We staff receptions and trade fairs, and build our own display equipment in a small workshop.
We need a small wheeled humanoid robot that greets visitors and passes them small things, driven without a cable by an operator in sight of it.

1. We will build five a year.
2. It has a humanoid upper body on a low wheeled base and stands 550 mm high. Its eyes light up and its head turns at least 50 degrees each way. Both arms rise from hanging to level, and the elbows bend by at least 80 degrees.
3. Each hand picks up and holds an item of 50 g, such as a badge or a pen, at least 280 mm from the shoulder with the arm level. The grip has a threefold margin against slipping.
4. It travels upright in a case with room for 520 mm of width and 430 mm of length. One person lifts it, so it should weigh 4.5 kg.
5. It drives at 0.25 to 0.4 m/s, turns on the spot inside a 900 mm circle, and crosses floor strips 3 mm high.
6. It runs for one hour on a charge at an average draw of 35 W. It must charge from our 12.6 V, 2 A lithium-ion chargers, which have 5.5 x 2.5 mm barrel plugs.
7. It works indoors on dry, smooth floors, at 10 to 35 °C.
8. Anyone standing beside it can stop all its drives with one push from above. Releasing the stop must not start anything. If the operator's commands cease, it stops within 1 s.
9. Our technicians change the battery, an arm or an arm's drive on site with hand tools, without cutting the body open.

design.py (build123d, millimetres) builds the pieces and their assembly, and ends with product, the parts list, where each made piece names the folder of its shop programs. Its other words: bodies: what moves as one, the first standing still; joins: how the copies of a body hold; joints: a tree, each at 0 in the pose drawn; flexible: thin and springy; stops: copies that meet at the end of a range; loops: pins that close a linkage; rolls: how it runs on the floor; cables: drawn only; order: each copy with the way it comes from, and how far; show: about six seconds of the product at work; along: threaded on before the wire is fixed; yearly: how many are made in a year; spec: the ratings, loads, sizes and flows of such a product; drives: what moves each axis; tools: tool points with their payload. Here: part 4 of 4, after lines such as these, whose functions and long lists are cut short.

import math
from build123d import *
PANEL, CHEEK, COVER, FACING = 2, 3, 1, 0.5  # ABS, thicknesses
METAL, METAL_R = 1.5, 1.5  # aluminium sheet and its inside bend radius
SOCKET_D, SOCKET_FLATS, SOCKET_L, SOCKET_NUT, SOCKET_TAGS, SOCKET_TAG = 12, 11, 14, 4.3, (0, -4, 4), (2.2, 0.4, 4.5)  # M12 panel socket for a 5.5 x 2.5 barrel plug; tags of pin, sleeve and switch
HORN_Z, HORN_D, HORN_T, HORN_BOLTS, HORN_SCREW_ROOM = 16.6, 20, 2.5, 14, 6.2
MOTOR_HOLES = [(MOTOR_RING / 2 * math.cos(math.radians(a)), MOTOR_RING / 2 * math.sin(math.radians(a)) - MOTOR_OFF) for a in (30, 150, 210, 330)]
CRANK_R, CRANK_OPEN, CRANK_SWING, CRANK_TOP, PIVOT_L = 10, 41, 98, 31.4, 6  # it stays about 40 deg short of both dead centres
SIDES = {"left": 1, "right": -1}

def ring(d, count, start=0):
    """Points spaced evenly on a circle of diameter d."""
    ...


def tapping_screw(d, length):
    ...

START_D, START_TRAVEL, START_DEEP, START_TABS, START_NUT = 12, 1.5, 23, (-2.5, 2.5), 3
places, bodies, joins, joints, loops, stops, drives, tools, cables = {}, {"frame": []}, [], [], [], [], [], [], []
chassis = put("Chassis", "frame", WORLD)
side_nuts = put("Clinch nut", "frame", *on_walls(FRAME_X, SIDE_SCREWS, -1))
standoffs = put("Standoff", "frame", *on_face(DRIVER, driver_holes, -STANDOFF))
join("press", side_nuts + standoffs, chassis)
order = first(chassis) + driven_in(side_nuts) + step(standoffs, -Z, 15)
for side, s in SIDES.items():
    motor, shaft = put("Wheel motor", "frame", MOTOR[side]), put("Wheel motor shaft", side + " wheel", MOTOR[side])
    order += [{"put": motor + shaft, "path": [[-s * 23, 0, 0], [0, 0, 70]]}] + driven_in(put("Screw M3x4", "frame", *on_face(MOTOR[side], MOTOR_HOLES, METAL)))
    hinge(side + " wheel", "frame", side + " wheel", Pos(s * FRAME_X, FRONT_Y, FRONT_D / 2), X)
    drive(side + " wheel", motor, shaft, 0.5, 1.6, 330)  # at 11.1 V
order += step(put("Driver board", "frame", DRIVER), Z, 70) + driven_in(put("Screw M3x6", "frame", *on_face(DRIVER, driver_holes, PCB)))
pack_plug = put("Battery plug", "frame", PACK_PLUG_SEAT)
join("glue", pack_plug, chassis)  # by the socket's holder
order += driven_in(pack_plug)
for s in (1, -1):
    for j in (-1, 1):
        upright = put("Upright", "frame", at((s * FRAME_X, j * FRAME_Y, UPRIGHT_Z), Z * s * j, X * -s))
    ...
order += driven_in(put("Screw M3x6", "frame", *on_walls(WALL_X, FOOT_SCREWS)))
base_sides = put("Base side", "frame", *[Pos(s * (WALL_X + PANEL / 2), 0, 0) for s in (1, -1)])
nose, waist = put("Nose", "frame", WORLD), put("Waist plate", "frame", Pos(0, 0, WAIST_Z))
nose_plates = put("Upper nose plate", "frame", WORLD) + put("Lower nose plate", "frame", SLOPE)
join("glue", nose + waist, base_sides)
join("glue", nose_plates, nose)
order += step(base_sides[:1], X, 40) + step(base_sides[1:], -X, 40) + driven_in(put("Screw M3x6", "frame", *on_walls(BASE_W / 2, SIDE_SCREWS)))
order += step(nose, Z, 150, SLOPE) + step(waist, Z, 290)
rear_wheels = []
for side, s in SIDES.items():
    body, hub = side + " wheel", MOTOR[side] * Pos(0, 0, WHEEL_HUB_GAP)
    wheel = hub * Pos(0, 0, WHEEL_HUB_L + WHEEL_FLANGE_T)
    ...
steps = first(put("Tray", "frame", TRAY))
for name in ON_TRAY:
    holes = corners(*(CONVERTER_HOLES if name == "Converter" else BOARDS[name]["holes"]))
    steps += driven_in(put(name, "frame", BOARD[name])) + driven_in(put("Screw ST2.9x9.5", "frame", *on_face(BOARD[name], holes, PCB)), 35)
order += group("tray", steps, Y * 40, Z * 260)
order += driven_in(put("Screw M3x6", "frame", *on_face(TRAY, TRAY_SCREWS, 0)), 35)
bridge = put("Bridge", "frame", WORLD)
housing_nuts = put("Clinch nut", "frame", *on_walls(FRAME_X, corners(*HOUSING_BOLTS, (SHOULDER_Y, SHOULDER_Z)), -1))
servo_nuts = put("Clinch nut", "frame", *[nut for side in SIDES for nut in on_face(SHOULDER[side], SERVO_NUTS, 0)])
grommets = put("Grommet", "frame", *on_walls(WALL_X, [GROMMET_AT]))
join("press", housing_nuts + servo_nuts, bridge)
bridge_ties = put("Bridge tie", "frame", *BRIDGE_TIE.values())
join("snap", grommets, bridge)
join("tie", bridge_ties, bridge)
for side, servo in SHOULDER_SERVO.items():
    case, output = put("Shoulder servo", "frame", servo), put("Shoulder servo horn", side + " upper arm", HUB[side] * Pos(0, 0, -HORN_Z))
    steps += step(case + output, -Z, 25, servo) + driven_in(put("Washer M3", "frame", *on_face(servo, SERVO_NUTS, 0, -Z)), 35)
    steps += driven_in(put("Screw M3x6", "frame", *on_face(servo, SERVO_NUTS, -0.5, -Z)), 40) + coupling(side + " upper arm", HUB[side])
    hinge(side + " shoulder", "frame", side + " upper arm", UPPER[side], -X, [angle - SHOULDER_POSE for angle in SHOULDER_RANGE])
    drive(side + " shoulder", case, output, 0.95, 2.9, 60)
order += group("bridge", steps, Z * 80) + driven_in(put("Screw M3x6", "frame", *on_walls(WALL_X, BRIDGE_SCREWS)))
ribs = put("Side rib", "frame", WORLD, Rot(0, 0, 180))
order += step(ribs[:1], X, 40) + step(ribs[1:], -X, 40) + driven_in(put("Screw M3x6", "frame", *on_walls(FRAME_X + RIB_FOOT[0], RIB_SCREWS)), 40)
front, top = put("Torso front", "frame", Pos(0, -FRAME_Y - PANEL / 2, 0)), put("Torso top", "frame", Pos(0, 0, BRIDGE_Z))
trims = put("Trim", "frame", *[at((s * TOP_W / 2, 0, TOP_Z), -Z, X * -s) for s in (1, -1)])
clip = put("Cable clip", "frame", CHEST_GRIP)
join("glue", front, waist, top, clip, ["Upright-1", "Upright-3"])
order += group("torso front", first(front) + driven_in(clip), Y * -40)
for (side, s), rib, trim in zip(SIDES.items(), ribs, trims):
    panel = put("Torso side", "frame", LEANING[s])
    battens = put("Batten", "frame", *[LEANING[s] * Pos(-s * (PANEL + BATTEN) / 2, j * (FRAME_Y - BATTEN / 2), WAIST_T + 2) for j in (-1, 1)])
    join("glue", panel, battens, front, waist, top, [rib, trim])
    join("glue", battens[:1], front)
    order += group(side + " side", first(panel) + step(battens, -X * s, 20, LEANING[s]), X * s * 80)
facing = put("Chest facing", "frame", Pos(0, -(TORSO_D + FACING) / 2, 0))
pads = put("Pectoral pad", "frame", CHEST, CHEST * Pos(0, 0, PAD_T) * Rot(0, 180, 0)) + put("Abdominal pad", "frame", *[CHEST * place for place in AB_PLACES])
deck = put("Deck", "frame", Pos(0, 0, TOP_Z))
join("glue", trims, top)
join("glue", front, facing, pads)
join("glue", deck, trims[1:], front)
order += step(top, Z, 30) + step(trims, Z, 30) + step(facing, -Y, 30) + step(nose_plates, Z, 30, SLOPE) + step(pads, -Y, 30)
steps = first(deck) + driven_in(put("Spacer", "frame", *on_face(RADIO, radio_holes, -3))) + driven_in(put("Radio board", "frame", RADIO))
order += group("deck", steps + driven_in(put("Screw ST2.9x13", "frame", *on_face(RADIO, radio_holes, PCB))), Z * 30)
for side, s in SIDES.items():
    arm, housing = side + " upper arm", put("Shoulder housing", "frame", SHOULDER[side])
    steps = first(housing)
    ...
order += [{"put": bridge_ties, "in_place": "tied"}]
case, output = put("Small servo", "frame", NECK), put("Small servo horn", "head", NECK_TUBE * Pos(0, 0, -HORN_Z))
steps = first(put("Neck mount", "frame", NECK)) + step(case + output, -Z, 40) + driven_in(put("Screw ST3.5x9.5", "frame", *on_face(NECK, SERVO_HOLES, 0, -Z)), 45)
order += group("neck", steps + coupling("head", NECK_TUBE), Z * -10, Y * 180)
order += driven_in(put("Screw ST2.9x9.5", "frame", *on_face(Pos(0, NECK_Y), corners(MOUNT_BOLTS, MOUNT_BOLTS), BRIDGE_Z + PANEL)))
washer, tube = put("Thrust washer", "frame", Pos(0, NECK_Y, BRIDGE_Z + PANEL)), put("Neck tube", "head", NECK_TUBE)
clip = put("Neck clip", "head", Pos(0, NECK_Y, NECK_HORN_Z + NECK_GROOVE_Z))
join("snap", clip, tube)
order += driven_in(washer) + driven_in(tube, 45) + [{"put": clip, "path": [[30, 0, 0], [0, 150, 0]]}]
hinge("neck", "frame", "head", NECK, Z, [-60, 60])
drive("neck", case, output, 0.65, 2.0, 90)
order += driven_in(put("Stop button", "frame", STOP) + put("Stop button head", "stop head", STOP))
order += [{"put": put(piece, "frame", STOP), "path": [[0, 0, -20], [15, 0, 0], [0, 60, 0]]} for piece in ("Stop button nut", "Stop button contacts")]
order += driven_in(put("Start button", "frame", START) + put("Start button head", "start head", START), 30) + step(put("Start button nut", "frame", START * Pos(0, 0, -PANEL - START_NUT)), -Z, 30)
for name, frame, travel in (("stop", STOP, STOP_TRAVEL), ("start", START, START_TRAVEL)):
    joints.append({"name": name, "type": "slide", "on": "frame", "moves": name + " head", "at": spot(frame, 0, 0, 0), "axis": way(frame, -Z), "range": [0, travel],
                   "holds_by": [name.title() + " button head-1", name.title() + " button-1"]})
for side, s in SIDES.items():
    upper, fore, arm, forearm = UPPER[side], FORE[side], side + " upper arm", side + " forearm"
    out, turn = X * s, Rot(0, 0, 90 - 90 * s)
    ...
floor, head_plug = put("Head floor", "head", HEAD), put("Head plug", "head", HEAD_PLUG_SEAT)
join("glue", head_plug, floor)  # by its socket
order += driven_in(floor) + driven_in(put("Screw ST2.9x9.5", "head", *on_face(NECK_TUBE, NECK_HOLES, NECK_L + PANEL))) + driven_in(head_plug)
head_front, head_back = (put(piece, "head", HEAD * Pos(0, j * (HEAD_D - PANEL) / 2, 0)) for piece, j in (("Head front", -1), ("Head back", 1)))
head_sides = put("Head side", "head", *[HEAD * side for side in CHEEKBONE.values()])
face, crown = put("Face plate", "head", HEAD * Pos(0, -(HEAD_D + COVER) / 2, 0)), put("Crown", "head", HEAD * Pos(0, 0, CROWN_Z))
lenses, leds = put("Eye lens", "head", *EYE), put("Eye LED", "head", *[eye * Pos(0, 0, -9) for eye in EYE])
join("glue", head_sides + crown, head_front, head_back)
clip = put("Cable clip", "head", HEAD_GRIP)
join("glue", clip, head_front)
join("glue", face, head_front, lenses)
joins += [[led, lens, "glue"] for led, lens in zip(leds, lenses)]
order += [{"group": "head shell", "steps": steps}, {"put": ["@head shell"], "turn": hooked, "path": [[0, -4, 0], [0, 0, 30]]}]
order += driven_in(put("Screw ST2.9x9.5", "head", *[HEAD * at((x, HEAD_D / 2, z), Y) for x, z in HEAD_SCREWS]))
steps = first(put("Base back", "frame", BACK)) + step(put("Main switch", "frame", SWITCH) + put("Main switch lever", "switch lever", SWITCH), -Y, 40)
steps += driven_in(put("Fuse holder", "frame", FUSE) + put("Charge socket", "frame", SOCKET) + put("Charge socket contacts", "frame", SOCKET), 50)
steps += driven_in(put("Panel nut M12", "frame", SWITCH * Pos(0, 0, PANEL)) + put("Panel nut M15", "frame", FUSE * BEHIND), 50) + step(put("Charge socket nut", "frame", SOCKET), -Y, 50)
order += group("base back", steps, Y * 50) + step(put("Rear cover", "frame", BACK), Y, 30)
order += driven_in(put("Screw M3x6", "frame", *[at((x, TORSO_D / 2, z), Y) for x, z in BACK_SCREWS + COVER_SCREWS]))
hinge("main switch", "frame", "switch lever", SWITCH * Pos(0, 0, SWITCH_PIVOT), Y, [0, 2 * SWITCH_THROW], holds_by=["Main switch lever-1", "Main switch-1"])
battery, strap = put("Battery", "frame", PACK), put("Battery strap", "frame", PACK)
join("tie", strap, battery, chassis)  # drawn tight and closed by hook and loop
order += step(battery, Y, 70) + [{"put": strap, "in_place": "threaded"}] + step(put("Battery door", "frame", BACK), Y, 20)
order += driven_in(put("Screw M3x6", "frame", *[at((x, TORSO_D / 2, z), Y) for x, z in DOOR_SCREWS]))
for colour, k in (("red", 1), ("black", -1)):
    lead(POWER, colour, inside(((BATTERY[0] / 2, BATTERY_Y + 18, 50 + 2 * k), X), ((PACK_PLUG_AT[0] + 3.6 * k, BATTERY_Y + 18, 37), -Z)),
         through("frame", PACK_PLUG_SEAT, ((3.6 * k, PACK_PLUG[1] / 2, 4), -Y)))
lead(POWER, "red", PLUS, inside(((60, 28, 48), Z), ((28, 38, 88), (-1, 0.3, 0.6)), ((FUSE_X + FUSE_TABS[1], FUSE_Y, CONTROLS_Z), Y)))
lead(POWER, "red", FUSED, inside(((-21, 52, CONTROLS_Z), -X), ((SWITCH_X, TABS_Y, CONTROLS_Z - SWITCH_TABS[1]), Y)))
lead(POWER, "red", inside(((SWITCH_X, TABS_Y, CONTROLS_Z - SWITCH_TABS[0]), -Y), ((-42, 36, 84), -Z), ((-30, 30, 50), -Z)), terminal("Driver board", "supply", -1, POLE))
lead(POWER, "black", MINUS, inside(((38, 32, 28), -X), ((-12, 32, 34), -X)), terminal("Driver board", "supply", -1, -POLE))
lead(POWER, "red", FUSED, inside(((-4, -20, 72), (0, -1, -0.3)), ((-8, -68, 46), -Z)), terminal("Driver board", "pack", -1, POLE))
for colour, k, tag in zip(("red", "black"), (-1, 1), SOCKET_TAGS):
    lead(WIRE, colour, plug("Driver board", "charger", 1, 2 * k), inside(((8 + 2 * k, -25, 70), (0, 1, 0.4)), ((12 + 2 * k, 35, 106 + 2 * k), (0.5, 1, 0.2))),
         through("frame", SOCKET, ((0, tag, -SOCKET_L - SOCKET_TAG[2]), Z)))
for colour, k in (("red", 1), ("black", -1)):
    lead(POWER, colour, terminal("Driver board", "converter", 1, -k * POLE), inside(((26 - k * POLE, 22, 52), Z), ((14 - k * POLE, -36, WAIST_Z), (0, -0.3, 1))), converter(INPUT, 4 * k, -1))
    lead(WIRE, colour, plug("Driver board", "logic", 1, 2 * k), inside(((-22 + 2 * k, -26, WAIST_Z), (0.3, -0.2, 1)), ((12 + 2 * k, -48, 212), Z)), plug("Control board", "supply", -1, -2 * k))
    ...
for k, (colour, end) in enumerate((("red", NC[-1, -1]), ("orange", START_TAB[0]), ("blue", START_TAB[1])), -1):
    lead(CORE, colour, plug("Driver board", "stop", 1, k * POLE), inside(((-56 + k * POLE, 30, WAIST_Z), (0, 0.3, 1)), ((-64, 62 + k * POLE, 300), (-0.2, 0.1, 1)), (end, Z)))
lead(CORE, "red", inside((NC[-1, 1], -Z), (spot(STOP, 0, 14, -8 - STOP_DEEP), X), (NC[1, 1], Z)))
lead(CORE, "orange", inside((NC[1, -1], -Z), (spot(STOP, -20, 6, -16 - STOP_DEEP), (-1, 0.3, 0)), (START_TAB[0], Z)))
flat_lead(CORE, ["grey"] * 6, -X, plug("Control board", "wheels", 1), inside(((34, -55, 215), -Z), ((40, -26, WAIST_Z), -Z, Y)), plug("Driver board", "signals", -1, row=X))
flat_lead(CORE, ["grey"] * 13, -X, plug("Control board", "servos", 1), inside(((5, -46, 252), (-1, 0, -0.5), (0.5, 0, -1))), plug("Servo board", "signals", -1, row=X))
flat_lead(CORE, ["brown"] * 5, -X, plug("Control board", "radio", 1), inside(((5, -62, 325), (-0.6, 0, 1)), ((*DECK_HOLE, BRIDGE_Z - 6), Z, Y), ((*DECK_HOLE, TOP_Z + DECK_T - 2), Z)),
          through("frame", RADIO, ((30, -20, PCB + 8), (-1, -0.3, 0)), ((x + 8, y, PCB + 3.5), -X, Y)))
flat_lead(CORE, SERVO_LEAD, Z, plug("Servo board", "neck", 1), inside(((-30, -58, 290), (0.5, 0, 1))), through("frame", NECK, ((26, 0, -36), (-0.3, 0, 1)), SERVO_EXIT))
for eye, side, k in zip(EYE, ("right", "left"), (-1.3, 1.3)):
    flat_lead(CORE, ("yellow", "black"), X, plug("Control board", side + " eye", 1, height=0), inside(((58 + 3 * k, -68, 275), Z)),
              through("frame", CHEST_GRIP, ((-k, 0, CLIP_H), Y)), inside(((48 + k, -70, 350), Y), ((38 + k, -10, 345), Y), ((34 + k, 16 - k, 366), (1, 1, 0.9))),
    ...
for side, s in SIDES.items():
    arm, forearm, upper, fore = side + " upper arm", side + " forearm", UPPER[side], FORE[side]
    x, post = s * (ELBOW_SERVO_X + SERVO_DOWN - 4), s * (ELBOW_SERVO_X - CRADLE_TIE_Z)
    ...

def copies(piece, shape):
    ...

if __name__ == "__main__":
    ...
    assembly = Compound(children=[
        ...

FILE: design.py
        *copies("Screw ST2.9x13", tapping_screw(2.9, 13)),  # Screw ST2.9x13
        *copies("Screw ST3.5x9.5", tapping_screw(3.5, 9.5)),  # Screw ST3.5x9.5
    ])


def made(name, material, finish):
    return {name: {"folder": name.lower().replace(" ", "_"), "material": material, "finish": finish}}


def unit(name, material, finish, grams, threads=None):
    return {"bought": name, "material": material, "finish": finish, "grams": grams, **({"threads": threads} if threads else {})}


def thread(male, d, pitch, start, end, where=(0, 0)):
    return {"male": male, "d": d, "pitch": pitch, "from": [*where, start], "to": [*where, end]}


BLACK, GREEN, WHITE, NYLON, BROWN, HAND = "#141615 plastic", "#0c1c14 plastic", "white plastic", "light grey plastic", "#5a3026 paint", "#261e1b plastic"
BIG_SERVO = "hobby servo standard 65 g, serial bus, reads back angle, load and voltage, 270 deg, 3.2 N m at 7.4 V, with metal disc horn"
SMALL_SERVO = "hobby servo standard 60 g, serial bus, reads back angle, load and voltage, 180 deg, 2 N m at 6.8 V, with metal disc horn"
WHEEL_MOTOR = "gear motor 37 mm, 12 V, 60 rpm, 0.5 N m"
OMNI_WHEEL = "omni wheel 70 x 26, eight rollers, plain bore 10, 5 kg"
TT_MOTOR = "TT gear motor 1:220, 3-6 V, 45 rpm, shaft on both sides"
STOP_BUTTON = "emergency stop button 22 mm, 30 mm head, twist release, 2 NC, 10 A"
START_BUTTON = "panel push button 12 mm, momentary, flush, spring return, 2 A"
DC_SOCKET = "DC barrel socket, panel 5.5 x 2.5, M12, 24 V 5 A"
TOGGLE = "vehicle toggle switch, M12 bush, on-off, 20 A at 12 V DC"
HORN_THREADS = [thread(False, 3, 0.5, HORN_Z, HORN_Z - HORN_T, p) for p in ring(HORN_BOLTS, 4)] + [thread(False, 3, 0.5, HORN_Z, HORN_Z - 6)]

product = {
    "name": "Wheeled humanoid demonstrator",
    "yearly": 5,
    "pieces": {
        **made("Chassis", "aluminium 5052-H32", "black anodised"),
        **made("Base side", "ABS", BLACK),
        **made("Nose", "ABS", GREEN),
        **made("Upper nose plate", "ABS", WHITE),
        **made("Lower nose plate", "ABS", WHITE),
        **made("Base back", "ABS", BLACK),
        **made("Battery door", "ABS", BLACK),
        **made("Wheel hub", "aluminium 6061-T6", "aluminium"),
        **made("Upright", "aluminium 6063-T6", "aluminium"),
        **made("Bridge", "aluminium 5052-H32", "black anodised"),
        **made("Side rib", "PA12", NYLON),
        **made("Tray", "PA12", NYLON),
        **made("Driver board", "FR4", "green plastic"),
        **made("Control board", "FR4", "green plastic"),
        **made("Servo board", "FR4", "green plastic"),
        **made("Radio board", "FR4", "#b08a50 plastic"),
        **made("Torso front", "ABS", BLACK),
        **made("Chest facing", "ABS", WHITE),
        **made("Rear cover", "ABS", BLACK),
        **made("Torso side", "ABS", BLACK),
        **made("Torso top", "ABS", BLACK),
        **made("Waist plate", "plywood", "plywood"),
        **made("Batten", "pine", "pine"),
        **made("Trim", "aluminium 6063-T6", "aluminium"),
        **made("Pectoral pad", "rigid PU foam, 100 kg/m3", BROWN),
        **made("Abdominal pad", "rigid PU foam, 100 kg/m3", BROWN),
        **made("Deck", "plywood", "plywood"),
        **made("Coupling cup", "aluminium 6061-T6", "aluminium"),
        **made("Coupling cross", "acetal (POM)", BLACK),
        **made("Neck tube", "acetal (POM)", BLACK),
        **made("Neck clip", "acetal (POM)", BLACK),
        **made("Thrust washer", "acetal (POM)", BLACK),
        **made("Neck mount", "PA12", NYLON),
        **made("Head floor", "PA12", BLACK),
        **made("Head front", "ABS", BLACK),
        **made("Face plate", "ABS", WHITE),
        **made("Head back", "ABS", BLACK),
        **made("Head side", "ABS", BLACK),
        **made("Crown", "aluminium 5052-H32", "aluminium"),
        **made("Shoulder housing", "acetal (POM)", BLACK),
        **made("Shoulder hub", "aluminium 6061-T6", "aluminium"),
        **made("Upper inner cheek", "ABS", BLACK),
        **made("Upper outer cheek", "ABS", BLACK),
        **made("Upper back", "ABS", BLACK),
        **made("Upper cover", "ABS", GREEN),
        **made("Left hood", "ABS", GREEN),
        **made("Right hood", "ABS", GREEN),
        **made("Stay doubler", "ABS", BLACK),
        **made("Shoulder cap", "ABS", BLACK),
        **made("Elbow cradle", "PA12", NYLON),
        **made("Fore inner cheek", "ABS", BLACK),
        **made("Fore outer cheek", "ABS", BLACK),
        **made("Left fore back", "PA12", BLACK),
        **made("Right fore back", "PA12", BLACK),
        **made("Fore cover", "ABS", GREEN),
        **made("Elbow guard", "ABS", GREEN),
        **made("Left palm", "PA12", HAND),
        **made("Right palm", "PA12", HAND),
        **made("Hand wheel", "PA12", "#d9ae1e plastic"),
        **made("Fingers", "PA12", HAND),
        **made("Finger pad", "rubber NR", "black rubber"),
        **made("Jaw pad", "rubber NR", "black rubber"),
        **made("Crank", "PA12", NYLON),
        **made("Rod", "PA12", NYLON),
        **made("Knuckle pin", "stainless steel 303", "stainless steel"),
        "Shoulder servo": unit(BIG_SERVO, "pa6", "black plastic", 63),
        "Shoulder servo horn": unit(BIG_SERVO, "aluminium", "red paint", 4, HORN_THREADS),
        "Small servo": unit(SMALL_SERVO, "pa6", "black plastic", 58),
        "Small servo horn": unit(SMALL_SERVO, "aluminium", "red paint", 4, HORN_THREADS),
        "Wheel motor": unit(WHEEL_MOTOR, "steel", "zinc steel", 158, [thread(False, 3, 0.5, 0, -3, p) for p in MOTOR_HOLES]),
        "Wheel motor shaft": unit(WHEEL_MOTOR, "steel", "steel", 7),
        "Hand gearbox": unit(TT_MOTOR, "abs", "yellow plastic", 11),
        "Hand motor": unit(TT_MOTOR, "zinc steel", "zinc steel", 17),
        "Hand motor shaft": unit(TT_MOTOR, "nylon", WHITE, 0.8),
        "Magnet": unit("ring magnet 12 x 8 x 3, magnetised across, north pole marked, neodymium", "steel", "nickel plated", 1.4),
        "Hall sensor": unit("linear Hall sensor TO-92, 5 V, 50 mV/mT", "pa6", "black plastic", 0.1),
        "Front rim": unit("spoked wheel 114 x 27 with foam rubber tyre", "pp", BLACK, 42),
        "Front tyre": unit("spoked wheel 114 x 27 with foam rubber tyre", "rubber", "#2c2c2e rubber", 48),
        "Rear rim": unit(OMNI_WHEEL, "nylon", "yellow plastic", 28),
        "Rear roller": unit(OMNI_WHEEL, "rubber", "black rubber", 2.8),
        "Hand wheel tyre": unit("model car tyre 48 x 16 for a 34 mm rim, hollow", "rubber", "black rubber", 9),
        "Shoulder bearing": {"bought": "BEARING 6805"},
        "Shoulder bearing inner ring": {"bought": "BEARING 6805"},
        "Elbow bearing": unit("flanged ball bearing F623ZZ 3 x 10 x 4", "steel", "steel", 1.4),
        "Elbow bearing inner ring": unit("flanged ball bearing F623ZZ 3 x 10 x 4", "steel", "steel", 0.4),
        "Circlip": unit("shaft circlip DIN 471 25 x 1.2, groove 23.9 x 1.3", "spring steel", "blackened spring steel", 1.8),
        "Battery": unit("lithium-ion battery pack 11.1 V 4.4 Ah, 20 A, with protection board and thermistor", "pvc", "blue plastic", 285),
        "Battery strap": unit("hook-and-loop battery strap 16 x 250", "fabric", "black fabric", 4) | {"flexible": True},
        "Converter": unit("step-down converter module 9-14 V to 6.8 V 20 A", "aluminium", "aluminium", 75),
        "Eye lens": unit("LED diffuser lens 18 mm with holder", "acrylic", "#ffd23c plastic", 1.3),
        "Eye LED": {"bought": "LED 5", "finish": "yellow plastic"},
        "Hand plug": unit("keyed locking plug and socket, 6 poles, 3 A", "pa6", "#2a2438 plastic", 2),
        "Servo plug": unit("keyed locking plug and socket, 3 poles, 3 A", "pa6", BLACK, 1.9),
        "Head plug": unit("keyed locking plug and socket, 4 poles, 3 A", "pa6", BLACK, 2),
        "Battery plug": unit("XT60 polarised plug and socket, 2 poles, 30 A, with self-adhesive holder", "pa6", "yellow plastic", 8),
        "Stop button": unit(STOP_BUTTON, "pa6", "black plastic", 14, [thread(True, 22, 1.5, -13, -0.5)]),
        "Stop button head": unit(STOP_BUTTON, "pa6", "red plastic", 9),
        "Stop button nut": unit(STOP_BUTTON, "pa6", "grey plastic", 4, [thread(False, 22, 1.5, -PANEL - METAL - 6, -PANEL - METAL)]),
        "Stop button contacts": unit(STOP_BUTTON, "pa6", "grey plastic", 28),
        "Start button": unit(START_BUTTON, "brass", "black paint", 5, [thread(True, START_D, 0.75, -12, 0)]),
        "Start button head": unit(START_BUTTON, "brass", "green paint", 0.8),
        "Start button nut": unit(START_BUTTON, "brass", "nickel plated", 1.1, [thread(False, START_D, 0.75, 0, START_NUT)]),
        "Main switch": unit(TOGGLE, "brass", "nickel plated", 19, [thread(True, 12, 1, 0.5, 12)]),
        "Main switch lever": unit(TOGGLE, "brass", "chrome", 5.5),
        "Fuse holder": unit("panel fuse holder M15, 20 A, with 6.3 x 32 fuse, 16 A slow", "pa6", "black plastic", 12, [thread(True, 15, 1, -10, 0)]),
        "Charge socket": unit(DC_SOCKET, "pa6, glass-filled", "black plastic", 2.01, [thread(True, SOCKET_D, 1, -SOCKET_L, 0)]),
        "Charge socket contacts": unit(DC_SOCKET, "brass, nickel-plated", "nickel plated", 0.55),
        "Charge socket nut": unit(DC_SOCKET, "brass, nickel-plated", "nickel plated", 2.07, [thread(False, SOCKET_D, 1, -PANEL - SOCKET_NUT, -PANEL)]),
        "Panel nut M12": unit("panel nut M12 x 1", "brass", "nickel plated", 1.2, [thread(False, 12, 1, 0, 2.5)]),
        "Panel nut M15": unit("panel nut M15 x 1", "pa6", "black plastic", 0.5, [thread(False, 15, 1, 0, 3)]),
        "Grommet": unit("rubber grommet for a 20 mm hole, 20 x 15, 1.5 mm panel", "rubber", "black rubber", 1.5),
        "Rear axle": unit("aluminium round spacer M5 x 20, plain, outside 10", "aluminium", "aluminium", 3),
        "Large washer M5": unit("large or penny washer ISO7093 M5, 15 x 1, zinc steel", "steel", "zinc steel", 1.2),
        "Rod pin": unit("shoulder screw 4 x 6, M3, 12.9", "alloy steel 12.9", "blackened steel", 1.7, [thread(True, 3, 0.5, -1.5, -7)]),
        "Stop pin": unit("hardened dowel pin 4 m6 x 12, steel, ISO 8734", "hardened steel, 60 HRC", "steel", 1.18),
        "E-clip": {"bought": "DIN6799 3.2"},
        "Cable clip": unit("self-adhesive cable clip, 12 x 12, for bundles to 6 mm", "pvc", WHITE, 0.4),
        **{name: unit("nylon cable tie 2.5 x 100, cut short", "pa6", BLACK, 0.1) | {"flexible": True} for name in ("Cable tie", "Bridge tie", "Arm tie")},
        "Lead bush": unit("slit nylon snap bush for an 8 mm hole", "pa6", BLACK, 0.1),
        "Shim": unit("steel spacer ring 3 x 5 x 2", "steel", "steel", 0.2),
        "Spacer": unit("round spacer M3 x 3, bore 3.2, outside 6, nylon", "pa6", WHITE, 0.07),
        "Standoff": {"bought": "STANDOFF M3x8"},
        "Clinch nut": {"bought": "CLINCH M3"},
        "Insert": {"bought": "INSERT M3x5.7"},
        "Short insert": {"bought": "INSERT M3x3"},
        "Set screw": {"bought": "ISO4026 M4x5"},
        "Washer M3": {"bought": "ISO7089 M3"},
        "Nut M3": {"bought": "ISO4032 M3"},
        "Lock nut M3": {"bought": "ISO10511 M3"},
        "Lock nut M5": {"bought": "ISO7040 M5"},
        "Screw M3x4": {"bought": "ISO7380 M3x4", "finish": "blackened steel"},
        "Screw M3x5": {"bought": "ISO7380 M3x5", "finish": "blackened steel"},
        "Cap screw": {"bought": "ISO7380 M3x5", "finish": "zinc steel"},
        "Screw M3x6": {"bought": "ISO7380 M3x6", "finish": "blackened steel"},
        "Screw M3x8": {"bought": "ISO7380 M3x8", "finish": "blackened steel"},
        "Screw M3x12": {"bought": "ISO7380 M3x12", "finish": "blackened steel"},
        "Screw M3x25": {"bought": "ISO7380 M3x25", "finish": "blackened steel"},
        "Screw M5x30": {"bought": "ISO7380 M5x30", "finish": "blackened steel"},
        "Screw ST2.2x6.5": {"bought": "TAPPING 2.2x6.5", "finish": "blackened steel"},
        "Screw ST2.9x9.5": {"bought": "TAPPING 2.9x9.5", "finish": "blackened steel"},
        "Screw ST2.9x13": {"bought": "TAPPING 2.9x13", "finish": "blackened steel"},
        "Screw ST3.5x9.5": {"bought": "TAPPING 3.5x9.5", "finish": "blackened steel"},
    },
    "bodies": bodies,
    "joins": joins,
    "joints": joints,
    "loops": loops,
    "stops": stops,
    "drives": drives,
    "tools": tools,
    "rolls": {"along": [0, -1, 0], "wheels": [["left wheel", "Front tyre-1"], ["right wheel", "Front tyre-2"], *rear_wheels]},

    "cables": cables,
    "order": order,
    "show": [
        {"light": True, "seconds": 0.4},
        {"move": {"neck": 35, "left elbow": 80, "right elbow": 80}, "seconds": 1.2},  # the wheels turn only with both hands up
        {"move": {"roll": 300, "neck": -35}, "seconds": 1.2},
        {"move": {"left shoulder": 30, "right shoulder": 30, "left elbow": 50, "right elbow": 50, "left hand": CRANK_SWING, "right hand": CRANK_SWING, "neck": 0}, "seconds": 1.2},
        {"move": {"right shoulder": 80, "right elbow": 85, "left shoulder": 0, "left elbow": 80}, "seconds": 1},
        {"move": {"right elbow": 35, "right hand": 0}, "seconds": 0.7},
        {"move": {"right shoulder": 0, "right elbow": 0, "left elbow": 0, "left hand": 0}, "seconds": 1.4},
    ],
    # The fingers must press with 85 N mm to hold three times the payload by friction.
    "spec": {"size": [None, None, 550], "grams": 4500, "volts": 11.1, "watts": 35, "run_hours": 1,
             "work": [{"drive": side + " hand", "by": "motor", "out": side + " fingers", "travel": 49, "newtons": 85, "rated": 60} for side in SIDES]},
}
